# Solar weeding robot

**Who and why**
- Beet and vegetable growers now spray whole fields to kill scattered weeds, or pay for hand hoeing.
- They want a solar-powered field robot that finds the weeds itself and puts a small dose on each one.

**Work**
- Treats a strip 2 m wide per pass, at 0.4 m/s.
- Rows are sown 500 or 550 mm apart. Wheels run only in the gaps between rows, so the outer wheel lanes lie 2.0 or 2.2 m apart.
- Crop up to 250 mm high passes underneath unharmed.
- Each dose lands within 20 mm of its weed.
- Two weedkillers, chosen weed by weed: 15 litres of each, sprayed at 2 bar. One person fills them without lifting a can above 1.4 m.
- Slopes up to 10°. It must stay put with the power off.

**Energy**
- An 8-hour summer day without plugging in.
- 24 V on board, to suit the growers' workshop equipment.

**Transport**
- Fits a trailer bed 2.5 m by 2.5 m and stands no higher than 1.6 m on it.
- Up to 150 kg dry.

**Surroundings and safety**
- Rain, dust, mud, weedkiller splash and hosing down.
- Emergency stop to EN ISO 13850. No single failed switch may keep the drives live.

**Making**
- 20 a year, each built to order and set to one grower's rows.
- A middle-priced machine: cost counts, and tooling must pay for itself over few machines.
- We have a general workshop for metal and assembly, with outside suppliers for castings, forgings, mouldings, printed parts, sheet work, machining, springs, coatings and electronics.

---

## What the field asks

I count 130 kg for the machine and 30 kg of liquid, so 1,570 N. A 10° slope takes 1,570 × sin 10° = 273 N. Soft soil may take a tenth of the weight, 155 N. The climb needs 428 N, which on two tyres of 230 mm radius is 49 N m a wheel.

Four driven and steered wheels would need eight motors. Two driven front wheels that steer by their speed difference need two, with free casters behind, so I take those. The price shows on a cross slope, where the casters hold nothing sideways. I estimate the centre of mass 375 mm behind the front axle, so 273 N × 0.375 m = 102 N m turns the tail downhill. The drive wheels correct that with 51 N each.

Each wheel has a 150 W motor with a 140:1 gear, good for 49 N m rated and 70 peak. At 128°/s it runs 0.51 m/s. The spring brakes hold 2 × 0.3 × 140 / 0.23 = 365 N with the power off. The casters would lift only above 600 N.

## Reaching two metres of soil

A fixed bar with a nozzle every 40 mm would need 50 nozzles per liquid, so 100 valves. Moving arms need four. One delta arm for the whole width must reach 1,000 mm. At a rod tilt of 39° its rods are about 1,580 long. With the platform central and 940 below the shoulders, the elbows stand at least √(1,580² − 940²) + 50, about 1,320 mm, from the axis. Even with one limb pointing forward, the other two elbows stand about 1,140 to either side, unguarded outside a roof 2,200 wide.

So I use two deltas, 530 to either side of the middle. Shoulders sit 1,140 high on a radius of 150, with upper arms of 500, rods of 870 and platform joints at 50. With the platform between 130 and 270 high, a reach of 550 in every direction takes the shoulders from level to 84° down. The software range is 2° up to 85° down, with buffers just beyond. The second delta is turned half round and set 268 further forward, so that the arms interleave.

At full reach one shoulder carries nearly the whole platform on a lever of 500. I allow 0.9 kg for platform, valves, hoses and half the rods, and 0.45 kg for the arm: 0.9 × 9.81 × 0.5 + 0.45 × 9.81 × 0.25 = 5.5 N m. The 100 W motor with a 40:1 gear gives 8 N m rated and 15 peak. An absolute sensor reads each shoulder, and a tenth of a degree there moves the elbow 0.9 mm.

Upper arms are flat aluminium tube and rods are carbon tube. Open nylon cups sit on 10 mm stainless balls, held by springs, so a rod jumps off in a crash instead of breaking. All three drives of a delta hide in one drum, which the arms leave by slots.

## Legs between the rows

The roof frame is welded from 45 mm slotted 6063 profile, with plain tube at the sides. Hammer nuts in the slots hold the leg heads, so a front leg slides up to 140 mm outward and the track goes from 2,000 to 2,280. The casters sit 500 from the middle and slide the same way for wider rows.

A motor high on the leg with a chain would leave more room for crop, but puts a chain in the mud. I put the motor on the wheel's axis, inboard, in a can that is closed but for a drain. Two 6205 bearings in a turned 6061 housing carry the wheel, so the gearbox sees only torque. A front wheel carries 605 N on average, doubled for bumps, and 136 N sideways on a cross slope, so the outer bearing takes (1,210 × 67.5 + 136 × 230) / 28 = 4.0 kN.

The front leg is 50 mm square tube with a 2 mm wall. At peak drive 304 N acts at the ground, 835 mm below the lower bolt. With the bolt hole taken out, 254 N m gives about 51 MPa. Bumps and side force add 1,210 × 0.1 + 136 × 0.835 = 235 N m across, or some 41 MPa at the corners. The leg is bolted, not welded, so it keeps its T6 strength, a yield of 170 MPa against 92 in all. Fatigue at the bolt hole has still to be worked out. Folded gussets of 5052 brace it to two frame members.

Each caster trails 265 mm behind a high swivel. Twice its 180 N on that trail is about 95 N m, or 62 MPa in the 25 mm S355 stem. Two slim 6805 bearings are what fits inside a 50 mm post.

## Seeing the weeds first

A camera under the roof edge, 1.2 m up, needs an 80° lens to cover 2 m. On a mast at 2.2 m, tilted 20° forward, it needs 46°, and the middle of its view lies 1 m ahead of the arms' furthest reach. The mast must fold for the trailer, so it pivots on the front rail. A sprung pin locks it, and a friction washer under disc springs takes up the play. I estimate 29 N m to move it, still to be tested.

## Power, stops and liquid

Two 190 W modules cover the roof and charge a 24 V, 30 Ah battery. Five hours of full sun give 1.9 kWh and the battery 0.77 kWh, so 8 hours allow about 330 W on average, less what hot modules and the charger lose. Rolling on the level takes some 110 W of that. All motors at their peak draw 53 A, and the battery gives 60 A.

Two contactors in series, each on its own stop channel, feed drives, pumps and valves. One that welds shut can't keep the drives live, and it blocks the reset. A stop button under each corner of the roof opens both channels. The rear ones hang on plates under the rear rail, each wired in series with the front one by a lead along the side rail. Brakes and valves close when the supply drops.

The two tanks hang under the front of the roof. A nose on each brings its filler out ahead of the roof, 1.25 m up. Each tank feeds a pump regulated to 2 bar, then one valve and a 0.6 mm nozzle on each platform. Hoses and valve leads follow one limb, with free loops at shoulder, elbow and wrist. The wheel's cable runs down inside its leg.

## Made twenty at a time

At this volume I want almost no tooling. Frame and legs are sawn and drilled. Plates are laser cut, with bends that a press brake can reach. Shafts and housings are turned or milled, with the seats that must run true finished in one holding. Covers are printed in nylon. Two shapes earn a tool: the drum is thermoformed, with 3° of draft, and the 15-litre tank is rotationally moulded with a 3 mm wall. Its cradle has slots and foam pads for the moulding's spread.

The frame is welded and coated first. Then deltas, control box, pumps and tanks go up from below, followed by legs, wheels and mast. The modules go on last. They are bonded with structural tape, so replacing one means cutting it free. The control box opens downward by eight screws, and leads come out with their plugs on.

## Against the brief

The changes named below are not yet in the model: it still has drive wheels of 230 mm radius with 140:1 gears.

**Strip and speed:** the width is met, as the arms reach 1,080 mm to each side, and top speed is 0.51 m/s. Whether the arms keep up with dense weeds at 0.4 m/s is to be tested. The middle is tightest: there an arm has only 294 mm of travel, 0.7 s, for each weed.

**Wheel lanes:** met, 2.0 to 2.28 m.

**Crop height:** missed in one place. The wheel motors' cans and caps clear the soil by only 178 mm, and with rows 500 apart they reach to 12 mm from the middle of the outer rows. That is my price for having no chain. Before release the drive wheels must grow to a loaded radius of at least 250 + 52 = 302 mm plus the depth they sink in soft soil, and the gear ratio with them. That depth has to be measured first. Then I have to choose tyre, rim and a gear of at least 140 × 302 / 230 = 184:1, which the climb loads with 428 × 0.302 / 2 = 65 N m, check axle, keys and bearings at the motor's peak, 70 × 184 / 140 = 92 N m, and work out the arms' room behind the larger wheels. At full reach the arms can lift their nozzles to only 258 mm, so full-height crop passes under them with 8 mm to spare on firm ground only. The shoulders must rise by whatever the wheels sink beyond that.

**20 mm accuracy:** to be tested, with camera and arms calibrated together.

**Liquid:** met, 2 × 15 litres at 2 bar, filled at 1.25 m. Both tanks hang on the right, and full they move the centre of mass 30 × 472 / 160 = 89 mm that way.

**Slope:** holding is met, 365 N against 273. Climbing is missed on the motors' rating: with full tanks the right wheel pushes 428 / 2 + 428 × 0.089 / 2 = 233 N, as weight and soil drag both act off the middle, which is 54 N m against 49. So the larger wheels need at least 184 × 54 / 49 = 203:1, with a peak of 102 N m, and more if the soil drags harder than I assume. That still leaves 0.47 m/s. The climb also needs a grip of about 0.4 from the soil, to be tested.

**Eight hours, 24 V:** the voltage is met. Endurance is to be tested, since the arms' mean power is unknown.

**Trailer:** met. It is 2.2 m wide, or 2.39 at the widest track, 2.22 long, and 1.42 high with the mast folded.

**Mass:** met, about 130 kg dry.

**Weather:** to be tested. The caster bearings have only their own seals against mud.

**Stop:** the two channels cover a welded contactor, but single-fault behaviour isn't shown throughout. The 15 ohm path that charges the drive rail goes round both contactors, so it must be led through both channels' stop relays. The full standard is to be assessed. A button sits under each of the four corners. With the front ones alone, someone at the rear edge would be 1.6 m from the nearest and have to walk round.

**Cost:** not costed. Parts, hours and the two tools, spread over 40 drums and 40 tanks a year, have to be priced before release.

design.py (build123d, millimetres) builds the pieces and their assembly, and ends with product, the parts list, where each made piece names the folder of its shop programs. Its other words: bodies: what moves as one, the first standing still; joins: how the copies of a body hold; joints: a tree, each at 0 in the pose drawn; stops: copies that meet at the end of a range; loops: pins that close a linkage; rolls: how it runs on the floor; springs: their two ends; cables: drawn only; order: each copy with the way it comes from, and how far; show: about six seconds of the product at work; along: threaded on before the wire is fixed; carries: the load of its use; yearly: how many are made in a year; spec: the ratings, loads, sizes and flows of such a product; drives: what moves each axis; tools: tool points with their payload. Part 1 of 4:

FILE: design.py
"""Solar weeding robot: a roof on two drive wheels and two casters, with two delta arms that dose weeds. x right, y forward, z up."""
from collections import defaultdict
from math import acos, atan2, cos, degrees, hypot, radians, sin, sqrt, tan

from build123d import *


# ---- Stock and standard holes
PLATE, THICK_PLATE, SHEET, THIN_SHEET, HEAVY_PLATE, PCB = 4.76, 6.35, 2.28, 1.21, 7.94, 1.6
CLEAR = {3: 3.4, 4: 4.5, 5: 5.5, 6: 6.6, 8: 9, 10: 11}  # ISO 273 medium
PITCH = {3: 0.5, 4: 0.7, 5: 0.8, 6: 1, 8: 1.25, 10: 1.5, 14: 2}
PILOT = {2.9: 2.3, 3.5: 2.8}  # for tapping screws
CLINCH_HOLE, STANDOFF_HOLE, STANDOFF_H, PILLAR_HOLE = 5.4, 4.2, 12, 7.1
RIVET_HOLE, RIVET_FLANGE = 7, 1  # rivet nut M5
PIPE_D, PIPE_PITCH, PIPE_STUB, PIPE_WASHER = 9.728, 0.907, 6.5, 1  # G1/8
LEAD_IN, END_FLOAT, KEY_TIGHT = 0.5, 0.2, 0.03  # keyseats P9
COVER_FOAM, COVER_GAP = 3, 2  # a printed cover's gasket, and what its ears leave of it

# ---- Roof
ROOF_W, ROOF_L, ROOF_TOP = 2200, 1700, 1270
PROFILE, PROFILE_WALL, PROFILE_R = 45, 2, 2
SLOT_W, SLOT_LIP, CHANNEL_W, CHANNEL_TOP = 10.2, 3, 20.5, 12  # slot 10, for M8 hammer nuts
ROOF_LOW = ROOF_TOP - PROFILE
RAIL_Y, BEAM_Y = (ROOF_L - PROFILE) / 2, 537.5
NUT_L, NUT_W, NUT_H, NUT_NECK = 19.5, 9.8, 6, 2.5  # hammer nut
SIDE_W, SIDE_WALL, SIDE_R, END_CAP = 30, 3, 4, 3
SIDE_X = (ROOF_W - SIDE_W) / 2
RAIL_L, BEAM_L, SIDE_L = ROOF_W - 2 * END_CAP, ROOF_W - 2 * SIDE_W, ROOF_L - 2 * PROFILE
BEARER_L, SPINE_L = 2 * BEAM_Y - PROFILE, RAIL_Y - BEAM_Y - PROFILE
VENT_D = 4  # lets the weld's air and the pretreatment out
PANEL_W, PANEL_L, PANEL_X, PANEL_Y, LAMINATE = 1027, 1590, 568.5, -53, 2.5
TAPE_T, RAIL_PADS = 6, (-240, 0, 240)  # structural foam tape, which bonds the sheets to the frame for good
PAD, TAPE, EDGE_TAPE, EDGE_TAPE_Y = (50, 25), (900, 25), (1500, 8), -30  # on the rear rail; on beams and bearers; on a side rail
PANEL_Z = ROOF_TOP + TAPE_T
SHEET_LIP, SHEET_LIP_OUT, SHEET_LIP_L = 25, 3, BEARER_L - 20  # stiffens a sheet's inner edge between the beams
CELL, CELL_PITCH, CELLS = 152, 157, (6, 10)
JUNCTION, JUNCTION_AT = (60, 80, 20), (-400, 430)
EYELET_D, EYELET_H, EYELET_X = 14, 0.5, PANEL_W / 2 - 30  # six screws a module, beside its cells
EYELETS = [(x, y - PANEL_Y) for x in (-EYELET_X, EYELET_X) for y in (-RAIL_Y, -BEAM_Y, BEAM_Y)]
TIE_SCREW_Z = 29  # above a member's underside, clear of its slot

# ---- Legs
LEG, LEG_WALL, LEG_R = 50, 2, 4
FRONT_LEG, REAR_LEG = (900, 590), (500, -775)  # a front leg slides 140 outward in the slots, for tracks of 2000 to 2280
LEG_TOP = ROOF_LOW - THICK_PLATE
HEAD_BACK, HEAD_FORE = BEAM_Y - FRONT_LEG[1], RAIL_Y - FRONT_LEG[1]
HEAD_OUTLINE = [(-190, -72), (45, -72), (45, 257), (-45, 290), (-85, 257), (-85, 110), (-190, -5)]
HEAD_WINDOW = [(-140, -10), (-45, -10), (-45, 95)]
HEAD_SCREWS = [(-165, HEAD_BACK), (15, HEAD_BACK), (15, HEAD_FORE), (-55, HEAD_FORE)]
STOP_AT, STOP_D = (-57, 190), 16
STOP_COVER, STOP_COVER_Y, STOP_COVER_WALL, STOP_EAR = (36, 66, 38), -15, 3, 22  # over a button's back
STOP_LEAD_Y, STOP_LEAD_HOLE = -28, 14  # its lead comes up from the dry side
STOP_LEAD_APART = 2.1  # from the middle of a front button's grommet, which passes two leads
REAR_STOP, STOP_PLATE, STOP_PLATE_Y = (1000, -780), (90, 118), 7  # a rear button has a plate of its own, under the rear rail
STOP_PLATE_SCREWS = [(x, RAIL_Y + REAR_STOP[1]) for x in (-30, 30)]
STOP_LEAD_Z, STOP_LEAD_SAG = 1183, 110  # a front button's lead from the control box hangs in a bight inside the gusset, which pays out for the widest track
GUSSET_H, GUSSET_R, GUSSET_GAP = 404, 6, 2
GUSSET_BOLTS, KEEPER_PITCH = (-181, -384), 15
KEEPERS = (GUSSET_BOLTS[0] - KEEPER_PITCH, GUSSET_BOLTS[1] + KEEPER_PITCH)  # they hold what is tapped inside a leg, and their heads locate the leg in its gusset
LADDER = [(-180, 0), (-190, -190), (-35, -GUSSET_H)]
LADDER_WINDOWS = [[(-150, -25), (-25, -25), (-25, -166), (-157, -166)], [(-156, -196), (-25, -196), (-25, -377)]]
KINK_Y, NOTCH_Y, NOTCH_Z = 35, 26, -320
BRACES = {"front": (17, 66, 255, 38), "rear": (32, 33, 190, 34)}  # kink; outer edge at the foot and at the head; width
LEG_CABLE_Z, LEG_CABLE_HOLE = -50, 20  # from the leg's top; the motor's plug passes
LEG_CABLE_SAG = 100  # the wheel cable's drip loop, which pays out for the widest track
STRIP = (25, 8, GUSSET_H)  # nut strip in the front leg, flush with its top

# ---- Drive wheel; z runs outward along the axle from the leg's middle
WHEEL_R, WHEEL_W, WHEEL_OUT, LUGS, LUG_H, LUG_W, LUG_ANGLE = 230, 108, 100, 16, 15, 20, 42  # tyre 4.00-10
FOOT_R, FOOT_NECK, FOOT_BORE, SPIGOT, SPIGOT_L, SPIGOT_R, SPIGOT_BORE = 52, 62, 74, 45.6, 60, 3, 28
FOOT_SCREWS, FOOT_PCD, CAN_RECESS, CAN_SEAT = (15, 42), 92, 8, 95.5
FOOT_PASSAGE, FOOT_NOTCH, FOOT_NOTCH_Y, CABLE_R = 22, 14, 38.5, 41  # the cable's way from the leg past the gearbox
FRONT_LEG_L = LEG_TOP - WHEEL_R - FOOT_NECK
CAN_D, CAN_WALL, CAN_END, CAN_DRAIN_Z = 95, 2, -126, -60
CAP_D, CAP_Z, CAP_SCREW_Z = 104, (-138, -108), -113.5
CAP_SCREWS = (3, 30)  # count and first angle: their points stand clear of the cable at the can's top
CAP_CORD, CAP_GROOVE, CAP_GROOVE_Z = 2.5, (98.8, 3.3), -121.5  # O-ring 95 x 2.5
MOTOR_END, MOTOR_SOCKET_D, MOTOR_SOCKET_Y, MOTOR_SOCKET_Z = -108, 16, (-30, -8), -119  # under the cap
HOUSING_OUT = [(73.95, 22, 25), (2 * FOOT_R, 25, 35), (80, 35, 76)]
HOUSING_BORE = [(52.01, 22, 68), (47, 68, 76)]  # two 6205 that slide in H7, and a seal 25 x 47 x 7
WHEEL_GEAR_PCD, WHEEL_GEAR_SEAT = 63, 70
AXLE = [(19.98, -23, 25), (25.01, 25, 40), (31, 40, 53), (25.01, 53, 78), (19.98, 78, 123.5)]  # bearing seats k6
AXLE_KEY, AXLE_KEYS = (6, 40, 3.5), (-0.5, 100.5)  # DIN 6885: width, length, depth; middles; 82 MPa at 70 N m
HUB_OUT, HUB_BORE = [(124, 78, 90), (59.9, 90, 95), (40, 95, 124)], [(20, 78, 124)]
WHEEL_PCD, DISC_T = 100, 3  # 4 x M10 on 100, pilot 60

# ---- Caster; the origin lies on the floor under the swivel
CASTER_R, CASTER_W, TRAIL, RAKE, CASTER_TUBE = 195, 100, 265, 9, 40  # tyre 4.00-8
POST_LOW = LEG_TOP - GUSSET_H
SWIVEL_L, SWIVEL_SCREW = 44, 20  # square cups, which can't turn in the post
SWIVEL_BORE = [(36.98, 0, 7), (33, 7, 12), (27, 12, SWIVEL_L)]  # for a 6805 in N7
SWIVEL_SPAN = GUSSET_BOLTS[0] - GUSSET_BOLTS[1] + 2 * SWIVEL_SCREW
CUP_TUBE, STEM_TOP = (45, 1.5, SWIVEL_SPAN - 2 * SWIVEL_L), SWIVEL_SPAN + 2 * END_FLOAT  # the tube sets the upper cup's height
STEM = [(24.99, -26, 10), (24.8, 10, STEM_TOP - 10), (24.99, STEM_TOP - 10, STEM_TOP), (14, STEM_TOP, STEM_TOP + 23)]  # the inner rings slide on h6
COLLAR_OUT, COLLAR_BORE = [(28.5, -12, 0)], [(25.2, -12, 0)]
LEG_CAP, CROWN_TOP, CROWN_W, CROWN_Y = 50, 370, 78, (-98, -42)
CASTER_LEG_TOP = POST_LOW + COLLAR_OUT[0][1] - HEAVY_PLATE
FORK_GAP, FORK_EYE, FORK_WAIST, FORK_CRANK, FORK_BEND_R, FORK_KNEE = 116, 21, [(114, 110), (195, 110)], 30, 8, 36
CASTER_HUB = 38
CASTER_AXLE = [(19.99, -FORK_GAP / 2, FORK_GAP / 2)]  # the inner rings slide on h6
SPACER_OUT, SPACER_BORE = [(26, 0, FORK_GAP / 2 - CASTER_HUB)], [(20.2, 0, FORK_GAP / 2 - CASTER_HUB)]

# ---- Delta arms; in a shoulder x points outward, y down and z along the shaft
SHOULDER_Z, SHOULDER_R, UPPER_ARM, FOREARM, WRIST_R, BALL_SPAN = 1140, 150, 500, 870, 50, 88
SHOULDER_RANGE = (-2, 85)  # below level; the upper buffer touches at -2.6 and is solid at -6.8, before an arm meets the frame at -7.9
DELTAS = {"right": ((530, -180), 0, (327, -138, 271)), "left": ((-530, 88), 180, (-236, -262, 131))}
BEARER_X = 200
DELTA_PLATE_R, DELTA_SCREW_Y, DRUM_SCREW_R = 250, 80, 242
DELTA_LOW = ROOF_LOW - PLATE
DRUM_R, DRUM_H, DRUM_WALL, DRUM_DRAFT, DRUM_ROUND, DRUM_SLOT, DRUM_SLOT_FROM = 233, 130, 2.3, 3, 22, 64, 128
BLOCK_R, BLOCK_W, BLOCK_H = 33, 38, DELTA_LOW - SHOULDER_Z
BLOCK_BORE = [(26, 0, 7), (32.01, 7, 35), (40, 35, BLOCK_W)]  # seal 15 x 26 x 7, two 6002 that slide in H7, gearbox pilot 40
GEAR_PCD, GEAR_SEAT = 52, 5  # 4 x M5
BLOCK_SCREWS, BLOCK_DOWELS, DOWEL_TIGHT, DOWEL_FREE = [(-22, 19), (22, 19)], [(-8, 9), (8, 29)], 3.98, 4.1
BUFFER_R, BUFFER_ANGLES, BUFFER, BUFFER_PIN = 27, (-45.5, 130), (6, 10, 8), (6, 20)  # just beyond both ends of the range
BUFFER_HOLE = (5.97, 12.5)
SHAFT = [(15.01, -25, 16), (19, 16, 26), (15.01, 26, 38), (11.98, 38, 58)]  # bearing seats k6
HUB_KEY, HUB_KEY_AT, GEAR_KEY, GEAR_KEY_AT = (5, 16, 3), -14, (4, 14, 2.5), 48.5  # DIN 6885
MAGNET, MAGNET_POCKET = (6, 6), 5.6  # it stands out of the shaft's end, toward the angle sensor
ARM_W, ARM_T, ARM_WALL, ARM_R = 50, 15, 1.5, 2.5
ARM_SPIGOT, ARM_SPIGOT_L = (46.6, 11.6, 1.5), 25
ARM_HUB_Z, ARM_HUB_HEAD, ARM_HUB_BORE, ARM_SLIT = (-25, -3), (38, 48), 15.03, 1.5
ARM_HUB_OUTLINE = [(-28, 11), (0, 16), (ARM_HUB_HEAD[1] + ARM_SPIGOT_L, 6.5)]
CLAMP_SCREW_AT, CLAMP_SEAT = (-18, -14), 9
ELBOW, STUD_REACH = 14, 17
CROSS_W = BALL_SPAN - 2 * STUD_REACH
ARM_TUBE_L = UPPER_ARM - ELBOW / 2 - ARM_HUB_HEAD[1]
BALL_D, NECK_D, NECK_R, STUD_COLLAR, STUD_FLATS, STUD_THREAD, STUD_RELIEF, BALL_FLAT = 10, 4.5, 1.5, (9, 5), 7, 9, (3.8, 1.5), 4
ROD_D, ROD_BORE, ROD_START = 10, 8, 36
CUP = [(16, -8, 9), (ROD_D, 9, ROD_START), (7.9, ROD_START, 54)]
CUP_OFFSET, CUP_FACE, CUP_SEAT_R, CUP_DRAIN = 3, 3.9, 5.02, 2  # open cups, which the springs hold on their balls
SPRING_AT, SPRING_D, SPRING_WIRE, SPRING_L, SPRING_FREE = 30, 9, 1.2, 76, 60  # 16 N as fitted
ANCHOR_EYE, ANCHOR_THREAD = 5, 8
PLATFORM_T, PLATFORM_SIDE, PLATFORM_CORNER, PLATFORM_LUG, PLATFORM_FILLET = 12, 38, 56, 56, 4.5
VALVES, VALVE_PLUG, COVER_SCREW_R, COVER_H, COVER_WALL = [(0, -13), (0, 13)], (11.5, 37), 44, 50, 1.6
HOSE_HOLE, VALVE_PLUG_HOLE = 8, 11
VALVE_Z, VALVE_H, NOZZLE_H, ORIFICE = PLATFORM_T / 2 + PIPE_WASHER, 56, 24, 0.6  # 4 ml a second at 2 bar
SENSOR_Z, SENSOR_BOARD, SENSOR_PEGS, SENSOR_LEAD = -28.8, (24, -10, 54), (14, 30), 45
HOLDER_Z, HOLDER_SKIN, HOLDER_WALL, HOLDER_SCREWS = (-38, -26), 0.9, 4, (-10, 10)  # a tray, shut toward the magnet and potted from behind
DRIVE, DRIVE_SCREW, DRIVE_AT = (45, 80, 22), 35, (92, 98)
ARM_BOARD_R, ARM_BOARD_SCREW_R = 68, 60
ARM_PLUGS = {"drive": (46, 22), "sensor": (52, -14), "trunk": (22, -20), "valve 1": (24, 8), "valve 2": (8, 28)}
BOARD_COVER_R, BOARD_COVER_RIM, BOARD_COVER_H, BOARD_COVER_WALL, BOARD_COVER_EAR = 71, 78, 48, 2.5, 84
PLUG_HOLE, TRUNK_HOLE = 18, 25  # in that cover's floor: the plugs pass, and slit grommets close them
CLIP_ANGLE, CLIP_BORE, CLIP_T, CLIP_OUT = 30, 16, 1.2, 18  # the hoses' clip, on the drum's screw beside the first limb

# ---- Control box; the origin is the middle of its top
BOX_W, BOX_L, BOX_H, BOX_Y = 460, RAIL_Y - BEAM_Y + PROFILE, 91, (RAIL_Y + BEAM_Y) / 2
BOX_SCREWS = [(x, y) for x in (-205, 205) for y in (BEAM_Y - BOX_Y, RAIL_Y - BOX_Y)]
LID_Z, LID_H, LID_PLAY = -112, 31, 3.5  # the lid goes up inside the box's walls, which shed the rain past its joint
LID_W, LID_L = (size - 2 * (SHEET + LID_PLAY) for size in (BOX_W, BOX_L))
LID_SCREW_IN, LID_SCREW_X, LID_SCREW_Y, LID_LUG_R, PILLAR_H = 16, 115, 50, 8, 35  # the screws draw the lid up against eight pillars
SEAL_Z, SEAL_W, GASKET_T = LID_Z + PILLAR_H, 10, 6  # the frame that bears the gasket, of which the lid's rim leaves 4
BATTERY, BATTERY_AT, BATTERY_SOCKET, BATTERY_SLIDE = (176, 236, 95), (-106, 20), (-44, 40), 36
STRAP_W, STRAP_TAB, STRAP_IN, STRAP_PLAY = 26, 21, 22, 0.2  # the front strap stays as a ledge, and holds the battery while the rear one is off
STRAP_SCREW, STRAP_Y = BATTERY[0] / 2 + 14, BATTERY[1] / 2 - STRAP_IN
MAIN_BOARD, MAIN_BOARD_AT, MAIN_BOARD_SCREWS = (198, 112), (105, -78), (92, 100)
WHEEL_DRIVES = [(174, 3), (93, 3)]
CHARGER, CHARGER_AT, COMPUTER, COMPUTER_AT, UNIT_SCREW = (60, 96, 40), (86, 80), (85, 96, 45), (162, 80), 36
MODULE_LEAD_Z = -67  # the modules' leads dip to this, for an easy bend into the charger
CONTACTOR, CONTACTORS, CONTACTOR_SCREW, CONTACTOR_STUD = (40, 54), [(32, 66), (32, 10)], 14, 10
ENTRY, ENTRY_AT, ENTRY_PITCH, ENTRY_WINDOW, ENTRY_SCREW = (216, 40, 7), (112, -55), 18, 24, (101, 11)  # in two halves, so that the plugs pass
ENTRY_CABLES = {"left wheel": 7, "left stop": 4, "left arm": 9, "left module": 6, "right module": 6, "pump 1": 4, "pump 2": 4, "right arm": 9, "right stop": 4, "right wheel": 7}
ENTRY_X = {name: ENTRY_AT[0] + ENTRY_PITCH * (k - (len(ENTRY_CABLES) - 1) / 2) for k, name in enumerate(ENTRY_CABLES)}
MAIN_PLUGS = {**{name: (ENTRY_X[name], -118) for name in ("left stop", "left arm", "pump 1", "pump 2", "right arm", "right stop")},
              **{name: (x, -38) for name, x in (("contactor 2", 66), ("contactor 1", 78), ("left wheel", 122), ("right wheel", 156), ("computer", 184))},
              "reset": (16, -42), "drive rail": (CONTACTORS[0][0] + 4, -50), "return": (18, -72), "charger": (44, -88), "isolator": (20, -100)}
ISOLATOR_AT, ISOLATOR_D, ISOLATOR_BODY, RESET_AT = (-70, -42), 22, (44, 28), (4, -48)  # in the rear wall; in the front wall
SOCKET_AT, ANTENNA_AT, BREATHER_AT, BULKHEAD_D = (38, 104), (100, 118), (0, -120), 12

# ---- Spray system
CRADLE_L, CRADLE_PAD, CRADLE_GAP, CRADLE_SLOT = BOX_L + 2 * RIVET_FLANGE, (18, 60, 6), 4, 3  # pads and slots take up the moulding's 1 %
TANK_W, TANK_L, TANK_H, TANK_WALL, TANK_X = 221, CRADLE_L - 2 * CRADLE_GAP, 196, 3, (354, 591)  # 15 litres
TANK_R, TANK_CORNER, NOSE_ROOT, NOSE_KNEE = 10, 14, 8, 60
NOSE_W, NOSE_Y, NOSE_H = 140, 302, 125  # it brings the filler out ahead of the roof
FILLER_Y, FILLER_D, FILLER_H, FILLER_MOUTH, FILLER_PITCH, FILLER_HOLE = 232, 112, 24, 100, 6, 106  # screw neck
SIEVE_RIM, SIEVE_H = 1.5, 80
OUTLET_D, OUTLET_PITCH, OUTLET_HOLE, OUTLET_Y, OUTLET_BOSS, TAP_DROP = 16.662, 1.337, 24, -120, 12, 30  # G3/8, in the floor
CRADLE_T, CRADLE_STRAP, CRADLE_BAND, CRADLE_X, CRADLE_TAB, CRADLE_R = 3.42, 30, 70, 88, 40, 4.5
PUMP, PUMP_AT, PUMP_X, PUMP_SCREW = (40, 100, 44), (330, 370), 42, 30
PUMP_PLATE, PUMP_PLATE_SCREW = (130, 110), 35

# ---- Mast; the origin is its pivot
PIVOT_H, PIVOT_D, HEEL_GAP, MAST_FOLD = 22, 10, 0.3, (-1.1, 89.4)
PIVOT_L, PIVOT_HEAD, PIVOT_HOLE = 50, (16, 7), 10.02
LOCK_Z, LOCK_D, LOCK_STROKE, PLUNGER_D, PLUNGER_IN = 45, 8, 8, 16, 9  # index plunger, held by five turns of M16 x 1.5 that carry no pull
MAST_D, MAST_WALL, MAST_FOOT, MAST_FOOT_TOP, MAST_SPIGOT = 30, 2, (31, 30), 90, (25.7, 40)
FOOT_BACK, FOOT_WING = 20, [(58, -11), (58, 13)]  # the wing has the second lock hole, for the folded mast
# Disc springs draw the pivot screw's head on the foot, and the foot on a friction washer, with 5.8 kN: it takes about 29 N m to move the mast,
# against 5 N m of weight and 17 N m of bumps and wind, so it neither rattles on its pins nor falls
FRICTION, DISC_STACK = (10.2, 36, 2), (10.2, 20)
CHEEK_GAP, CHEEK_H, CHEEK_W = MAST_FOOT[0] + 2 * FRICTION[2], 87, 40
DISC_STACK_H = PIVOT_L - MAST_FOOT[0] - FRICTION[2] - HEAVY_PLATE  # 9.7 free
REST_Y, REST_H, MAST_CABLE_HOLE = -32, 16, 14  # the rest stands just short of the folded hood
HOOD_Z, HOOD_WALL, HOOD_SLANT, HOOD_SOCKET, HOOD_SCREWS = 898, 2.5, 20, 34, (10, 24)
HOOD_SCREW_TURN = -55  # from aft toward the left: their points stand clear of the cable at the mast's rear wall
HOOD = [(0, -20, 114, 36), (55, -20, 107, 35), (105, -20, 88, 32), (145, -19, 60, 25), (168, -15, 33, 17), (180, -3, 11, 5)]  # z, back, front, half width
MAST_TOP, MAST_CABLE_Z = HOOD_Z + 78, (150, HOOD_Z + 48)
CHIN_Y, CAMERA_AT, CAMERA_PLATE, CAMERA_SCREW, CHIN_SCREW, LENS_D = 20, 45, (62, 82), 20, 27, 32

UP, DOWN, RIGHT, LEFT, FORE, AFT = (Vector(v) for v in ((0, 0, 1), (0, 0, -1), (1, 0, 0), (-1, 0, 0), (0, 1, 0), (0, -1, 0)))
ON_BASE = (Align.CENTER, Align.CENTER, Align.MIN)
HANGING = (Align.CENTER, Align.CENTER, Align.MAX)


# ======== Sketch helpers
def facing(point, normal):
    return Location(Plane(point, z_dir=normal))


def ring_of(radius, count, start=0):
    return [(radius * cos(a), radius * sin(a)) for a in (radians(start + 360 * k / count) for k in range(count))]


def stepped(steps, side=1):
    """The (r, z) line of a row of (diameter, from, to) steps, with a lead-in on each outer corner; side -1 for a bore."""
    line = []
    for k, (d, z0, z1) in enumerate(steps):
        r, c = d / 2, LEAD_IN
        before = k == 0 or side * (d - steps[k - 1][0]) > 4 * c
        after = k == len(steps) - 1 or side * (d - steps[k + 1][0]) > 4 * c
        line += [(r - side * c, z0), (r, z0 + c)] if before else [(r, z0)]
        line += [(r, z1 - c), (r - side * c, z1)] if after else [(r, z1)]
    return line


def outline(points, plane=Plane.XY, radius=0):
    with BuildSketch(plane) as sketch:
        area = sum(a[0] * b[1] - b[0] * a[1] for a, b in zip(points, [*points[1:], points[0]]))
        Polygon(*(points if area > 0 else points[::-1]), align=None)
        if radius:
            fillet(sketch.vertices(), radius)
    return sketch.sketch


def half_section(outside, bore=None):
    """What is revolved about z for a turned piece."""
    inside = stepped(bore, -1)[::-1] if bore else [(0, outside[-1][2]), (0, outside[0][1])]
    return outline(stepped(outside) + inside, Plane.XZ)


def tube_section(width, height, wall, radius, plane=Plane.XY):
    with BuildSketch(plane) as sketch:
        RectangleRounded(width, height, radius)
        RectangleRounded(width - 2 * wall, height - 2 * wall, radius - wall, mode=Mode.SUBTRACT)
    return sketch.sketch


def bent_section(line, thickness, radius, plane):
    """A sheet seen from its edge: its middle line, bent at the corners with that inside radius."""
    with BuildSketch(plane) as sketch:
        with BuildLine() as middle:
            FilletPolyline(*line, radius=radius + thickness / 2)
        trace(middle.line, thickness)
    return sketch.sketch


def keyseat(key, at, shaft_d):
    """A keyseat's outline on its floor, on the +x side of a shaft along z."""
    with BuildSketch(Plane((shaft_d / 2 - key[2], 0, at), x_dir=UP, z_dir=RIGHT)) as sketch:
        SlotOverall(key[1], key[0] - KEY_TIGHT)
    return sketch.sketch


def hexagon(flats, z=0):
    with BuildSketch(Plane.XY.offset(z)) as sketch:
        RegularPolygon(flats / 2, 6, major_radius=False)
    return sketch.sketch


# ======== Roof
def profile_section():
    """The slotted frame profile, across x, standing on z = 0."""
    with BuildSketch(Plane.YZ) as sketch:
        with Locations((0, PROFILE / 2)):
            RectangleRounded(PROFILE, PROFILE, PROFILE_R)
            RectangleRounded(PROFILE - 2 * PROFILE_WALL, PROFILE - 2 * PROFILE_WALL, 1, mode=Mode.SUBTRACT)
        Rectangle(CHANNEL_W + 2 * PROFILE_WALL, CHANNEL_TOP + PROFILE_WALL, align=(Align.CENTER, Align.MIN))
        Rectangle(SLOT_W, CHANNEL_TOP, align=(Align.CENTER, Align.MIN), mode=Mode.SUBTRACT)
        with Locations((0, SLOT_LIP)):
            Rectangle(CHANNEL_W, CHANNEL_TOP - SLOT_LIP, align=(Align.CENTER, Align.MIN), mode=Mode.SUBTRACT)
    return sketch.sketch


def vent_hole():
    return [((0, 17, 0), DOWN, VENT_D)]


def eyelet_holes():
    return [((way * PANEL_X + x, 0, PROFILE), UP, RIVET_HOLE) for way in (-1, 1) for x in (-EYELET_X, EYELET_X)]


def cradle_holes(way):
    return [((x + dx, way * PROFILE / 2, TIE_SCREW_Z), FORE * way, RIVET_HOLE) for x in TANK_X for dx in (-CRADLE_X, CRADLE_X)]


# Each member's length, and its holes as (place, outward, diameter).
MEMBERS = {
    "front rail": (RAIL_L, cradle_holes(1)),
    "rear rail": (RAIL_L, eyelet_holes()),
    "front beam": (BEAM_L, vent_hole() + eyelet_holes() + cradle_holes(-1)),
    "rear beam": (BEAM_L, vent_hole() + eyelet_holes()),
    "bearer": (BEARER_L, vent_hole()),
    "spine": (SPINE_L, vent_hole()),
}
SIDE_HOLES = [((0, 0, 0), DOWN, VENT_D)]


def make_member(kind):
    length, holes = MEMBERS[kind]
    with BuildPart() as member:
        extrude(profile_section(), length / 2, both=True)
        for place, outward, d in holes:
            with Locations(facing(place, outward)):
                Hole(d / 2, 2 * PROFILE_WALL)
    return member.part


def make_side_rail():
    with BuildPart() as rail:
        extrude(tube_section(SIDE_W, PROFILE, SIDE_WALL, SIDE_R, Plane.YZ.shift_origin((0, 0, PROFILE / 2))), SIDE_L / 2, both=True)
        for place, outward, d in SIDE_HOLES:
            with Locations(facing(place, outward)):
                Hole(d / 2, 2 * SIDE_WALL)
    return rail.part


def make_end_cap():
    play = 0.2
    with BuildPart() as cap:
        with BuildSketch():
            RectangleRounded(PROFILE, PROFILE, PROFILE_R)
        extrude(amount=END_CAP)
        with BuildSketch():
            plug = PROFILE - 2 * (PROFILE_WALL + play)
            RectangleRounded(plug, plug, 1)
            with Locations((0, -PROFILE / 2)):
                Rectangle(CHANNEL_W + 2 * (PROFILE_WALL + play), 2 * (CHANNEL_TOP + PROFILE_WALL + play), mode=Mode.SUBTRACT)
        extrude(amount=-10)
    return cap.part


def make_roof_sheet(hand):
    """Drawn for the right side."""
    edge, middle = -PANEL_W / 2, THIN_SHEET / 2
    with BuildPart() as sheet:
        with BuildSketch():
            RectangleRounded(PANEL_W, PANEL_L, 5)
            with Locations(*EYELETS):
                Circle(CLEAR[6] / 2, mode=Mode.SUBTRACT)
            with Locations(JUNCTION_AT):
                RectangleRounded(JUNCTION[0] + 4, JUNCTION[1] + 4, 5, mode=Mode.SUBTRACT)
        extrude(amount=THIN_SHEET)
        lip = [(edge + 5, middle), (edge - SHEET_LIP_OUT, middle), (edge - SHEET_LIP_OUT, -SHEET_LIP)]
        extrude(bent_section(lip, THIN_SHEET, THIN_SHEET, Plane.XZ.offset(PANEL_Y)), SHEET_LIP_L / 2, both=True)
    return sheet.part if hand > 0 else mirror(sheet.part, Plane.YZ)


def make_solar_module(hand):
    with BuildPart() as module:
        with BuildSketch():
            RectangleRounded(PANEL_W, PANEL_L, 5)
        extrude(amount=LAMINATE)
        with Locations((0, 0, LAMINATE)), GridLocations(CELL_PITCH, CELL_PITCH, *CELLS):
            Box(CELL, CELL, 0.3, align=ON_BASE)
        with Locations((hand * JUNCTION_AT[0], JUNCTION_AT[1])):
            Box(*JUNCTION, align=HANGING)
        with Locations(*EYELETS):
            Cylinder(EYELET_D / 2, LAMINATE + EYELET_H, align=ON_BASE)
            Hole(CLEAR[6] / 2)
    return module.part


def make_pad(length, width, thickness):
    with BuildPart() as pad:
        Box(length, width, thickness, align=ON_BASE)
    return pad.part


# ======== Legs
STOP_LEAD = (STOP_AT[0], STOP_AT[1] + STOP_LEAD_Y)
STOP_EARS = [(way * STOP_EAR, STOP_COVER_Y) for way in (-1, 1)]
STOP_SCREWS = [(STOP_AT[0] + x, STOP_AT[1] + y) for x, y in STOP_EARS]


def make_head_plate():
    with BuildPart() as plate:
        extrude(outline(HEAD_OUTLINE, radius=10), THICK_PLATE)
        extrude(outline(HEAD_WINDOW, radius=10), THICK_PLATE, mode=Mode.SUBTRACT)
        with Locations(*HEAD_SCREWS):
            Hole(CLEAR[8] / 2)
        with Locations(STOP_AT):
            Hole(STOP_D / 2 + 0.15)
        with Locations(STOP_LEAD):
            Hole(STOP_LEAD_HOLE / 2)
        with Locations(*STOP_SCREWS):
            Hole(1.95)
    return plate.part


def make_stop_plate():
    """About the button's axis, with the rear rail toward +y."""
    with BuildPart() as plate:
        with BuildSketch():
            with Locations((0, STOP_PLATE_Y)):
                RectangleRounded(*STOP_PLATE, 10)
        extrude(amount=THICK_PLATE)
        with Locations(*STOP_PLATE_SCREWS):
            Hole(CLEAR[8] / 2)
        with Locations((0, 0)):
            Hole(STOP_D / 2 + 0.15)
        with Locations((0, STOP_LEAD_Y)):
            Hole(STOP_LEAD_HOLE / 2)
        with Locations(*STOP_EARS):
            Hole(1.95)
    return plate.part


def stop_cover_outline(inset=0):
    """About the button's axis."""
    with BuildSketch() as sketch:
        with Locations((0, STOP_COVER_Y)):
            SlotOverall(STOP_COVER[1] - 2 * inset, STOP_COVER[0] - 2 * inset, rotation=90)
    return sketch.sketch


def make_stop_cover():
    """A bell with no opening above the head plate."""
    height = STOP_COVER[2]
    with BuildPart() as cover:
        extrude(stop_cover_outline(), height)
        fillet(cover.edges().group_by(Axis.Z)[-1], 5)
        with Locations((0, STOP_COVER_Y, COVER_GAP)):
            Box(2 * STOP_EAR, 8, 12, align=ON_BASE)
        extrude(stop_cover_outline(STOP_COVER_WALL), height - STOP_COVER_WALL, mode=Mode.SUBTRACT)
        split(bisect_by=Plane.XY.offset(COVER_GAP), keep=Keep.TOP)
        with Locations(*STOP_EARS):
            Cylinder(3.8, 16, align=ON_BASE)
            Hole(PILOT[3.5] / 2, 14)
    return cover.part


def make_stop_gasket():
    with BuildPart() as gasket:
        extrude(stop_cover_outline(), COVER_FOAM)
        extrude(stop_cover_outline(STOP_COVER_WALL + 2), COVER_FOAM, mode=Mode.SUBTRACT)
    return gasket.part


def make_gusset(end, hand):
    """Drawn for the right side, about the leg's axis, hanging from z = 0."""
    back, side = -(LEG + PLATE) / 2, (LEG + PLATE) / 2 + GUSSET_GAP
    angle, foot, head, width = BRACES[end]
    crotch, past = foot - width + (head - foot) * (1 + NOTCH_Z / GUSSET_H), head + 25
    along = Vector(-sin(radians(angle)), cos(radians(angle)))
    kink = Vector(side, KINK_Y)
    rear = Plane.XZ.offset(-back)
    brace = Plane(kink + along * (GUSSET_R + PLATE / 2) * tan(radians(angle / 2)), x_dir=along, z_dir=along.cross(UP))
    with BuildPart() as gusset:
        extrude(bent_section([(LADDER[1][0] - 5, back), (side, back), kink, kink + along * (head + 15)], PLATE, GUSSET_R, Plane.XY), GUSSET_H, DOWN)
        beyond = [*LADDER, (LADDER[1][0] - 10, -GUSSET_H), (LADDER[1][0] - 10, 0)]
        extrude(outline(beyond, rear), PLATE, both=True, mode=Mode.SUBTRACT)
        for window in LADDER_WINDOWS:
            extrude(outline(window, rear, 8), PLATE, both=True, mode=Mode.SUBTRACT)
        extrude(outline([(foot, -GUSSET_H), (head, 0), (past, 0), (past, -GUSSET_H)], brace), PLATE, both=True, mode=Mode.SUBTRACT)
        extrude(outline([(head - width, 0), (crotch, NOTCH_Z), (0, NOTCH_Z), (0, 0)], brace), PLATE, both=True, mode=Mode.SUBTRACT)
        with Locations((side, NOTCH_Y, 0)):
            Box(4 * PLATE, 14, -NOTCH_Z, align=(Align.CENTER, Align.MIN, Align.MAX), mode=Mode.SUBTRACT)
        with Locations(rear):
            with Locations(*[(0, z) for z in GUSSET_BOLTS + KEEPERS]):
                Hole(CLEAR[8] / 2, PLATE)
    return gusset.part if hand > 0 else mirror(gusset.part, Plane.YZ)


POST_HOLES = [((0, -LEG / 2, z), AFT, CLEAR[size]) for size, heights in ((8, GUSSET_BOLTS), (4, KEEPERS)) for z in heights]
FRONT_LEG_HOLES = (POST_HOLES + [((0, LEG / 2, LEG_CABLE_Z), FORE, LEG_CABLE_HOLE)]
                   + [((0, way * LEG / 2, z - FRONT_LEG_L), FORE * way, CLEAR[8]) for z in FOOT_SCREWS for way in (-1, 1)])


def make_leg(length, holes):
    with BuildPart() as leg:
        extrude(tube_section(LEG, LEG, LEG_WALL, LEG_R), -length)
        for place, outward, d in holes:
            with Locations(facing(place, outward)):
                Hole(d / 2, 2 * LEG_WALL)
    return leg.part


def make_nut_strip():
    with BuildPart() as strip:
        Box(*STRIP, align=HANGING)
        for size, heights in ((8, GUSSET_BOLTS), (4, KEEPERS)):
            with Locations(Plane.XZ), Locations(*[(0, z) for z in heights]):
                Hole(size / 2)
    return strip.part


# ======== Wheel drive
def foot_outline():
    with BuildSketch() as sketch:
        Circle(FOOT_R)
        Rectangle(LEG, FOOT_NECK + SPIGOT_L, align=(Align.CENTER, Align.MIN))
        fillet(sketch.vertices().filter_by_position(Axis.Y, 1, FOOT_R), 10)
    return sketch.sketch


def make_leg_foot():
    neck = Plane((0, FOOT_NECK, 0), x_dir=RIGHT, z_dir=FORE)
    with BuildPart() as foot:
        extrude(foot_outline(), LEG / 2, both=True)
        split(bisect_by=neck, keep=Keep.BOTTOM)
        with BuildSketch(neck):
            RectangleRounded(SPIGOT, SPIGOT, SPIGOT_R)
        extrude(amount=SPIGOT_L)
        chamfer(foot.edges().group_by(Axis.Y)[-1], LEAD_IN)
        with Locations(neck.offset(SPIGOT_L)):
            CounterBoreHole(FOOT_PASSAGE / 2, SPIGOT_BORE / 2, SPIGOT_L - 5, SPIGOT_L + FOOT_NECK)
        Hole(FOOT_BORE / 2)
        with Locations((0, FOOT_NOTCH_Y, -LEG / 2)):
            Hole(FOOT_NOTCH / 2, LEG / 2)
        with Locations((0, 0, -LEG / 2)):
            Hole(CAN_SEAT / 2, CAN_RECESS)
        with Locations((0, 0, LEG / 2)), PolarLocations(FOOT_PCD / 2, 4, 45):
            Hole(3, 14)
        with Locations(Plane.YZ), Locations(*[(FOOT_NECK + z, 0) for z in FOOT_SCREWS]):
            Hole(4)
    return foot.part


def make_hub_housing():
    with BuildPart() as housing:
        revolve(half_section(HOUSING_OUT, HOUSING_BORE), Axis.Z)
        with PolarLocations(FOOT_PCD / 2, 4, 45):
            Hole(CLEAR[6] / 2)
        with Locations((0, 0, HOUSING_OUT[-1][2])), PolarLocations(WHEEL_GEAR_PCD / 2, 4):
            CounterBoreHole(CLEAR[5] / 2, 4.75, HOUSING_OUT[-1][2] - WHEEL_GEAR_SEAT)
    return housing.part


def make_drive_axle():
    with BuildPart() as axle:
        revolve(half_section(AXLE), Axis.Z)
        for at in AXLE_KEYS:
            extrude(keyseat(AXLE_KEY, at, HUB_BORE[0][0]), AXLE_KEY[0], mode=Mode.SUBTRACT)
        with Locations((0, 0, AXLE[-1][2])):
            Hole(4, 17)
    return axle.part


def make_wheel_hub():
    with BuildPart() as hub:
        revolve(half_section(HUB_OUT, HUB_BORE), Axis.Z)
        with Locations((0, 0, HUB_OUT[0][1])):
            Box(HUB_BORE[0][0] / 2 + 2.8, AXLE_KEY[0], HUB_OUT[-1][2] - HUB_OUT[0][1], align=(Align.MIN, Align.CENTER, Align.MIN), mode=Mode.SUBTRACT)
        with PolarLocations(WHEEL_PCD / 2, 4, 45):
            Hole(5)
    return hub.part


CAN_HOLES = ([((x, y, CAP_SCREW_Z), Vector(x, y).normalized(), PILOT[3.5]) for x, y in ring_of(CAN_D / 2, *CAP_SCREWS)]
             + [((0, -CAN_D / 2, CAN_DRAIN_Z), AFT, VENT_D)])  # the last lies lowest, and drains the can and the leg


def make_motor_can():
    with BuildPart() as can:
        with BuildSketch(Plane.XY.offset(CAN_END)):
            Circle(CAN_D / 2)
            Circle(CAN_D / 2 - CAN_WALL, mode=Mode.SUBTRACT)
        extrude(amount=CAN_RECESS - LEG / 2 - CAN_END)
        for place, outward, d in CAN_HOLES:
            with Locations(facing(place, outward)):
                Hole(d / 2, 2 * CAN_WALL)
    return can.part


def make_motor_cap():
    with BuildPart() as cap:
        with Locations((0, 0, CAP_Z[0])):
            Cylinder(CAP_D / 2, CAP_Z[1] - CAP_Z[0], align=ON_BASE)
        fillet(cap.edges().sort_by(Axis.Z)[0], 5)
        with Locations((0, 0, CAP_Z[1])):
            CounterBoreHole(CAN_D / 2 - CAN_WALL, CAN_D / 2 + 0.4, CAP_Z[1] - CAN_END, CAP_Z[1] - CAP_Z[0] - 3)
        with Locations((0, 0, CAP_GROOVE_Z)):
            Cylinder(CAP_GROOVE[0] / 2, CAP_GROOVE[1], mode=Mode.SUBTRACT)
        for x, y in ring_of(CAP_D / 2, *CAP_SCREWS):
            with Locations(facing((x, y, CAP_SCREW_Z), (x, y, 0))):
                CounterBoreHole(1.95, 3.6, 2, 6)
    return cap.part


def tyre_section(radius, width, seat, flange):
    """A balloon tyre's section, with its beads on the rim's seats."""
    half, bead = width / 2, 36
    with BuildSketch(Plane.XZ) as sketch:
        with BuildLine():
            shoulder = (radius - 13, half - 14)
            for way in (1, -1):
                ThreePointArc((flange, way * bead), ((flange + radius) / 2 - 6, way * half), (shoulder[0], way * shoulder[1]))
            ThreePointArc(shoulder, (radius, 0), (shoulder[0], -shoulder[1]))
            Polyline((flange, -bead), (seat, -bead), (seat, bead), (flange, bead))
        make_face()
    return sketch.sketch


def make_drive_tyre():
    bar = [(WHEEL_R - 24, -12), (WHEEL_R - 0.6, -10), (WHEEL_R, 0), (WHEEL_R - 2.5, 28), (WHEEL_R - 10, 52), (WHEEL_R - 20, 66), (WHEEL_R - 46, 64), (WHEEL_R - 50, 46)]
    with BuildPart() as tyre:
        revolve(tyre_section(WHEEL_R - LUG_H, WHEEL_W - 4, 127, 144), Axis.Z)
        for k in range(2 * LUGS):
            slant = Rot(0, 0, 180 * k / LUGS) * Rot((180 - LUG_ANGLE) if k % 2 else LUG_ANGLE, 0, 0)
            extrude(outline(bar, Plane(slant * Plane.XZ.location)), LUG_W / 2, both=True)
    return tyre.part


def make_drive_rim():
    disc = HUB_OUT[0][2] - WHEEL_OUT
    barrel = [(144, 41), (144, 36), (127, 36), (127, 19), (114, 13), (114, -13), (127, -19), (127, -36), (144, -36), (144, -41),
              (141, -41), (139, -38), (124, -38), (124, -21), (111, -15), (111, disc), (30, disc), (30, disc + DISC_T),
              (104, disc + DISC_T), (111, disc + 10), (111, 15), (124, 21), (124, 38), (139, 38), (141, 41)]
    with BuildPart() as rim:
        revolve(outline(barrel, Plane.XZ), Axis.Z)
        with PolarLocations(WHEEL_PCD / 2, 4, 45):
            Hole(CLEAR[10] / 2)
        with Locations(facing((0, -117, 19), (0, 1, 0.8))):
            Cylinder(4, 28, align=ON_BASE)
    return rim.part


def make_wheel_gearmotor():
    face = HOUSING_OUT[0][1]
    with BuildPart() as motor:
        # flat motor with brake and encoder, planetary gear, pilot
        revolve(half_section([(66, MOTOR_END, -52), (72, -52, face), (51.95, face, face + 3 - END_FLOAT)]), Axis.Z)
        with Locations(facing((0, MOTOR_SOCKET_Y[0], MOTOR_SOCKET_Z), FORE)):
            Cylinder(MOTOR_SOCKET_D / 2, MOTOR_SOCKET_Y[1] - MOTOR_SOCKET_Y[0], align=ON_BASE)
        with Locations((0, MOTOR_SOCKET_Y[0] + 8, MOTOR_END)):
            Cylinder(6, MOTOR_END - MOTOR_SOCKET_Z, align=HANGING)
        with Locations((0, 0, face + 3)):
            CounterBoreHole(17.05, 22, 2, 53.1)
        with Locations((0, 0, face)), PolarLocations(WHEEL_GEAR_PCD / 2, 4):
            Hole(2.5, 15)
    return motor.part


def make_gear_output(steps, bore, key):
    """A gearbox's hollow output, with its keyway."""
    with BuildPart() as output:
        revolve(half_section(steps, [(bore, steps[0][1], steps[0][2])]), Axis.Z)
        Box(bore / 2 + key[0] - key[2] + 0.2, key[0], 200, align=(Align.MIN, Align.CENTER, Align.CENTER), mode=Mode.SUBTRACT)
    return output.part


# ======== Caster
def swivel_outline():
    with BuildSketch() as sketch:
        RectangleRounded(SPIGOT, SPIGOT, SPIGOT_R)
    return sketch.sketch


SWIVEL_THREADS = [((0, -SPIGOT / 2, SWIVEL_SCREW), 8), ((0, -SPIGOT / 2, SWIVEL_SCREW + KEEPER_PITCH), 4)]


def make_swivel_cup():
    with BuildPart() as cup:
        extrude(swivel_outline(), SWIVEL_L)
        chamfer(cup.edges().group_by(Axis.Z)[0] + cup.edges().group_by(Axis.Z)[-1], LEAD_IN)
        revolve(outline([(0, 0), *stepped(SWIVEL_BORE, -1), (0, SWIVEL_L)], Plane.XZ), Axis.Z, mode=Mode.SUBTRACT)
        for place, size in SWIVEL_THREADS:
            with Locations(facing(place, AFT)):
                Hole(size / 2, 12)
    return cup.part


def make_cup_tube():
    d, wall, length = CUP_TUBE
    return make_ring(d - 2 * wall, d, length)


def make_caster_stem():
    with BuildPart() as stem:
        revolve(half_section(STEM), Axis.Z)
    return stem.part


def make_stem_collar():
    with BuildPart() as collar:
        revolve(half_section(COLLAR_OUT, COLLAR_BORE), Axis.Z)
    return collar.part


def make_leg_cap():
    with BuildPart() as cap:
        with BuildSketch():
            RectangleRounded(LEG_CAP, LEG_CAP, 5)
            Circle(12.65, mode=Mode.SUBTRACT)
        extrude(amount=HEAVY_PLATE)
    return cap.part


CASTER_LEG_L = (CASTER_LEG_TOP - CROWN_TOP) / cos(radians(RAKE))


def make_caster_leg():
    with BuildPart() as leg:
        extrude(tube_section(CASTER_TUBE, CASTER_TUBE, LEG_WALL, LEG_R, Plane.XY.offset(10)), -CASTER_LEG_L - 20)
        level = Vector(0, -sin(radians(RAKE)), cos(radians(RAKE)))
        split(bisect_by=Plane((0, 0, 0), z_dir=level), keep=Keep.BOTTOM)
        split(bisect_by=Plane((0, 0, -CASTER_LEG_L), z_dir=level), keep=Keep.TOP)
    return leg.part


def make_fork_crown():
    with BuildPart() as crown:
        with BuildSketch():
            RectangleRounded(CROWN_W, CROWN_Y[1] - CROWN_Y[0] + 10, 6)
            Circle(VENT_D * 2, mode=Mode.SUBTRACT)
        extrude(amount=HEAVY_PLATE)
    return crown.part


def make_fork_arm(hand):
    """Drawn for the right side, about the axle: x forward, y up, its inner face on z = 0. Toward the crown it is cranked inward."""
    (rear, height), (fore, _) = FORK_WAIST
    touch = [Vector(FORK_EYE, 0).rotate(Axis.Z, degrees(atan2(y, x) + way * acos(FORK_EYE / hypot(x, y)))) for (x, y), way in zip(FORK_WAIST, (1, -1))]
    crank, angle = Axis((0, height, -FORK_BEND_R), LEFT), radians(FORK_CRANK)
    rise = (CROWN_TOP - HEAVY_PLATE - CASTER_R - height - (FORK_BEND_R + THICK_PLATE) * sin(angle)) / cos(angle)
    back, front = (TRAIL + y for y in CROWN_Y)
    upper = Plane(Pos(crank.position) * Rot(-FORK_CRANK, 0, 0) * Pos(0, 0, FORK_BEND_R))
    with BuildPart() as arm:
        with BuildSketch():
            with BuildLine():
                Polyline(touch[1], FORK_WAIST[1], FORK_WAIST[0], touch[0])
                ThreePointArc(touch[0], (-FORK_EYE, 0), touch[1])
            make_face()
            Circle(CLEAR[10] / 2, mode=Mode.SUBTRACT)
        extrude(amount=THICK_PLATE, dir=UP)
        revolve(arm.faces().sort_by(Axis.Y)[-1], crank, FORK_CRANK)
        extrude(outline([(rear, 0), (fore, 0), (front, rise - FORK_KNEE), (front, rise), (back, rise)], upper), THICK_PLATE)
    return arm.part if hand > 0 else mirror(arm.part, Plane.XY)


def make_caster_axle():
    with BuildPart() as axle:
        revolve(half_section(CASTER_AXLE), Axis.Z)
        with Locations((0, 0, -FORK_GAP / 2), (0, 0, FORK_GAP / 2)):
            Hole(5, 17)
    return axle.part


def make_axle_spacer():
    with BuildPart() as spacer:
        revolve(half_section(SPACER_OUT, SPACER_BORE), Axis.Z)
    return spacer.part


def make_caster_tyre():
    with BuildPart() as tyre:
        revolve(tyre_section(CASTER_R, CASTER_W, 102, 119), Axis.Z)
        for z, depth in ((-26, 9), (-9, 4), (9, 4), (26, 9)):
            groove = [(CASTER_R - depth, z - 1.5), (CASTER_R + 1, z - 2), (CASTER_R + 1, z + 2), (CASTER_R - depth, z + 1.5)]
            revolve(outline(groove, Plane.XZ), Axis.Z, mode=Mode.SUBTRACT)
    return tyre.part


def make_caster_rim():
    half = [(18, 0), (18, CASTER_HUB - 12), (20.96, CASTER_HUB - 12), (20.96, CASTER_HUB), (26, CASTER_HUB), (27, 2), (84, 2), (84, 30), (87, 30),
            (87, 8), (99, 8), (99, 40), (119, 41), (119, 36), (102, 36), (102, 0)]
    with BuildPart() as rim:
        revolve(outline(half[1:-1] + [(r, -z) for r, z in half[-2:0:-1]], Plane.XZ), Axis.Z)
        with PolarLocations(0, 16), Locations(Pos(55, 7) * Rot(0, 0, 14)):
            Box(60.5, 3, 54)
        with PolarLocations(93, 28):
            Box(14, 5, 62)
    return rim.part


# ======== Delta arms
def in_limbs(points):
    """Points given as (outward, sideways) in a limb, for all three limbs, in the delta plate's x and y."""
    return [tuple(Vector(p).rotate(Axis.Z, 90 + 120 * k))[:2] for k in range(3) for p in points]


DELTA_SCREWS = [(x, y) for x in (-BEARER_X, BEARER_X) for y in (-DELTA_SCREW_Y, DELTA_SCREW_Y)]
DRUM_SCREWS = ring_of(DRUM_SCREW_R, 6)
BLOCK_HOLES = in_limbs([(SHOULDER_R + x, z) for x, z in BLOCK_SCREWS])
DOWEL_HOLES = in_limbs([(SHOULDER_R + x, z) for x, z in BLOCK_DOWELS])
HOLDER_HOLES = in_limbs([(SHOULDER_R + x, sum(HOLDER_Z) / 2) for x in HOLDER_SCREWS])
DRIVE_HOLES = in_limbs([(DRIVE_AT[0], DRIVE_AT[1] + y) for y in (-DRIVE_SCREW, DRIVE_SCREW)])
ARM_BOARD_HOLES = ring_of(ARM_BOARD_SCREW_R, 3, 30)
BOARD_COVER_SCREWS = in_limbs([(BOARD_COVER_EAR, 0)])
# The holes in the board cover's floor, each under its plug, with the grommet that closes it.
BOARD_COVER_HOLES = ([(at, PLUG_HOLE, "Drive grommet") for at in in_limbs([ARM_PLUGS["drive"]])]
                     + [(at, PLUG_HOLE, "Lead grommet") for at in in_limbs([ARM_PLUGS["sensor"]]) + in_limbs([ARM_PLUGS["valve 1"], ARM_PLUGS["valve 2"]])[:2]]
                     + [(in_limbs([ARM_PLUGS["trunk"]])[0], TRUNK_HOLE, "Trunk grommet")])


def make_delta_plate():
    with BuildPart() as plate:
        Cylinder(DELTA_PLATE_R, PLATE, align=ON_BASE)
        for d, holes in ((CLEAR[8], DELTA_SCREWS), (CLEAR[6], BLOCK_HOLES), (DOWEL_FREE, DOWEL_HOLES), (3.9, HOLDER_HOLES),
                         (4, DRUM_SCREWS + DRIVE_HOLES + BOARD_COVER_SCREWS), (STANDOFF_HOLE, ARM_BOARD_HOLES)):
            with Locations(*holes):
                Hole(d / 2)
    return plate.part


def drum_line(inset, rim):
    """The drum's outside (inset 0) or inside (inset = wall), from the axis to a flange of radius rim."""
    lean = tan(radians(DRUM_DRAFT))
    floor, flange = inset - DRUM_H, inset - DRUM_WALL
    with BuildLine(Plane.XZ) as line:
        FilletPolyline((0, floor), (DRUM_R - inset + floor * lean, floor), (DRUM_R - inset + flange * lean, flange), (rim, flange),
                       radius=[DRUM_ROUND - inset, 3 + inset])
    return line.line


def drum_slots():
    with BuildSketch() as sketch:
        with PolarLocations(DRUM_SLOT_FROM + 100, 3, 90):
            RectangleRounded(200, DRUM_SLOT, 12)
    return sketch.sketch

def make_drum():
    with BuildPart() as drum:
        with BuildSketch(Plane.XZ):
            with BuildLine():
                for inset in (0, DRUM_WALL):
                    add(Plane.XZ.to_local_coords(drum_line(inset, DELTA_PLATE_R)))
                Line((0, -DRUM_H), (0, DRUM_WALL - DRUM_H))
                Line((DELTA_PLATE_R, 0), (DELTA_PLATE_R, -DRUM_WALL))
            make_face()
        revolve(axis=Axis.Z)
        extrude(drum_slots(), -DRUM_H, mode=Mode.SUBTRACT)
        with Locations(*DRUM_SCREWS):
            Hole(CLEAR[4] / 2, 2 * DRUM_WALL)
    return drum.part


def block_outline():
    with BuildSketch() as sketch:
        Circle(BLOCK_R)
        Rectangle(2 * BLOCK_R, BLOCK_H, align=(Align.CENTER, Align.MAX))
    return sketch.sketch


BUFFERS = [ring_of(BUFFER_R, 1, angle)[0] for angle in BUFFER_ANGLES]


def make_shoulder_block():
    with BuildPart() as block:
        extrude(block_outline(), BLOCK_W)
        revolve(outline([(0, 0), *stepped(BLOCK_BORE, -1), (0, BLOCK_W)], Plane.XZ), Axis.Z, mode=Mode.SUBTRACT)
        with Locations(Plane.XY.reverse()), PolarLocations(GEAR_PCD / 2, 4):
            CounterBoreHole(CLEAR[5] / 2, 4.75, GEAR_SEAT)
        with Locations(*BUFFERS):
            Hole(BUFFER_HOLE[0] / 2, BUFFER_HOLE[1])
        with Locations(Plane.XZ.offset(BLOCK_H)):
            with Locations(*BLOCK_SCREWS):
                Hole(3, 14)
            with Locations(*BLOCK_DOWELS):
                Hole(DOWEL_TIGHT / 2, 8)
    return block.part


def make_shoulder_shaft():
    with BuildPart() as shaft:
        revolve(half_section(SHAFT), Axis.Z)
        extrude(keyseat(HUB_KEY, HUB_KEY_AT, SHAFT[0][0]), HUB_KEY[0], mode=Mode.SUBTRACT)
        extrude(keyseat(GEAR_KEY, GEAR_KEY_AT, 12), GEAR_KEY[0], mode=Mode.SUBTRACT)
        with Locations((0, 0, SHAFT[0][1])):
            Hole(MAGNET[0] / 2 + 0.05, MAGNET_POCKET)
    return shaft.part


def make_shoulder_gearmotor():
    with BuildPart() as motor:
        # pilot, planetary gear, flat motor, brake, encoder
        revolve(half_section([(39.98, 35 + END_FLOAT, BLOCK_W), (60, BLOCK_W, 86), (54, 86, 90), (60, 90, 116), (44, 116, 130), (40, 130, 140)]), Axis.Z)
        with Locations((0, 0, 35)):
            Hole(13.5, 2)
            Hole(12.05, 26.1)
        with Locations((0, 0, BLOCK_W)), PolarLocations(GEAR_PCD / 2, 4):
            Hole(2.5, 10)
        with Locations((-24, 0, 124)):
            Box(10, 16, 12)
    return motor.part


def arm_hub_outline():
    return outline(ARM_HUB_OUTLINE + [(x, -y) for x, y in ARM_HUB_OUTLINE[::-1]])


def arm_spigot(x):
    with BuildSketch(Plane((x, 0, 0), x_dir=UP, z_dir=RIGHT)) as sketch:
        RectangleRounded(*ARM_SPIGOT)
    return sketch.sketch


def make_arm_hub():
    with BuildPart() as hub:
        extrude(arm_hub_outline(), ARM_W / 2, both=True)
        split(bisect_by=Plane.YZ.offset(ARM_HUB_HEAD[1]), keep=Keep.BOTTOM)
        with Locations((ARM_HUB_HEAD[0], 0, ARM_HUB_Z[1])):
            Box(100, ARM_W, ARM_W, align=(Align.MAX, Align.CENTER, Align.MIN), mode=Mode.SUBTRACT)
        extrude(arm_spigot(ARM_HUB_HEAD[1]), ARM_SPIGOT_L)
        chamfer(hub.edges().group_by(Axis.X)[-1], LEAD_IN)
        Hole(ARM_HUB_BORE / 2)
        Box(ARM_HUB_BORE / 2 + 2.3, HUB_KEY[0], ARM_W, align=(Align.MIN, Align.CENTER, Align.CENTER), mode=Mode.SUBTRACT)
        Box(ARM_W, ARM_SLIT, ARM_W, align=(Align.MAX, Align.CENTER, Align.CENTER), mode=Mode.SUBTRACT)
        with Locations(facing((CLAMP_SCREW_AT[0], CLAMP_SEAT, CLAMP_SCREW_AT[1]), FORE)):
            Hole(2.5)
            CounterBoreHole(CLEAR[5] / 2, 4.75, 0.001, CLAMP_SEAT)
    return hub.part


def make_arm_tube():
    with BuildPart() as tube:
        extrude(tube_section(ARM_T, ARM_W, ARM_WALL, ARM_R, Plane.YZ), ARM_TUBE_L)
    return tube.part


def make_elbow():
    with BuildPart() as elbow:
        with BuildSketch(Plane.YZ):
            RectangleRounded(ARM_T, CROSS_W, 1)
        extrude(amount=ELBOW / 2, both=True)
        extrude(arm_spigot(-ELBOW / 2), -ARM_SPIGOT_L)
        chamfer(elbow.edges().group_by(Axis.X)[0], LEAD_IN)
        chamfer(elbow.edges().group_by(Axis.X)[-1], 0.9)
        with Locations((0, 0, -CROSS_W / 2), (0, 0, CROSS_W / 2)):
            Hole(2.5, STUD_THREAD + 2)
    return elbow.part


def stud_section():
    ball, flat, neck, collar, relief = BALL_D / 2, BALL_FLAT / 2, NECK_D / 2, STUD_COLLAR[0] / 2, STUD_RELIEF[0] / 2
    throat, tip = STUD_REACH - sqrt(ball**2 - neck**2), STUD_REACH + sqrt(ball**2 - flat**2)
    with BuildSketch(Plane.XZ) as sketch:
        with BuildLine():
            Polyline((flat, tip), (0, tip), (0, -STUD_THREAD), (2, -STUD_THREAD), (2.5, 0.5 - STUD_THREAD), (2.5, -STUD_RELIEF[1]),
                     (relief, -STUD_RELIEF[1]), (relief, 0), (collar, 0), (collar, STUD_COLLAR[1]), (neck, STUD_COLLAR[1] + collar - neck), (neck, throat))
            ThreePointArc((neck, throat), (ball, STUD_REACH), (flat, tip))
        make_face()
        fillet(sketch.vertices().filter_by(lambda v: abs(v.X - neck) < 0.01), NECK_R)
    return sketch.sketch


def make_ball_stud():
    with BuildPart() as stud:
        revolve(stud_section(), Axis.Z)
        with GridLocations(0, STUD_FLATS + 4, 1, 2):
            Box(BALL_D, 4, STUD_COLLAR[1] + 2, align=ON_BASE, mode=Mode.SUBTRACT)
    return stud.part


def make_ball_cup():
    """About the rod's axis; the ball lies on the -x side."""
    with BuildPart() as cup:
        revolve(half_section(CUP), Axis.Z)
        with Locations(facing((0, 0, SPRING_AT), LEFT)):
            Hole(1.5)
        with Locations((-CUP_FACE, 0, CUP[0][2] + 1)):
            Box(10, 20, 20, align=(Align.MAX, Align.CENTER, Align.MAX), mode=Mode.SUBTRACT)
        with Locations(facing((-CUP_OFFSET, 0, 0), LEFT)):
            Sphere(CUP_SEAT_R, mode=Mode.SUBTRACT)
            Cylinder(CUP_SEAT_R, 2, align=ON_BASE, mode=Mode.SUBTRACT)
            Hole(CUP_DRAIN / 2)
    return cup.part


def make_rod():
    with BuildPart() as rod:
        with BuildSketch(Plane.XY.offset(ROD_START)):
            Circle(ROD_D / 2)
            Circle(ROD_BORE / 2, mode=Mode.SUBTRACT)
        extrude(amount=FOREARM - 2 * ROD_START)
    return rod.part


def make_spring_anchor():
    with BuildPart() as anchor:
        revolve(half_section([(3, -ANCHOR_THREAD, ANCHOR_EYE + 1.8)]), Axis.Z)
        with Locations(facing((0, 0, ANCHOR_EYE), FORE)):
            Hole(0.8)
    return anchor.part


def make_rod_spring():
    with BuildPart() as spring:
        with BuildSketch():
            Circle(SPRING_D / 2)
            Circle(SPRING_D / 2 - SPRING_WIRE, mode=Mode.SUBTRACT)
        extrude(amount=SPRING_L)
    return spring.part
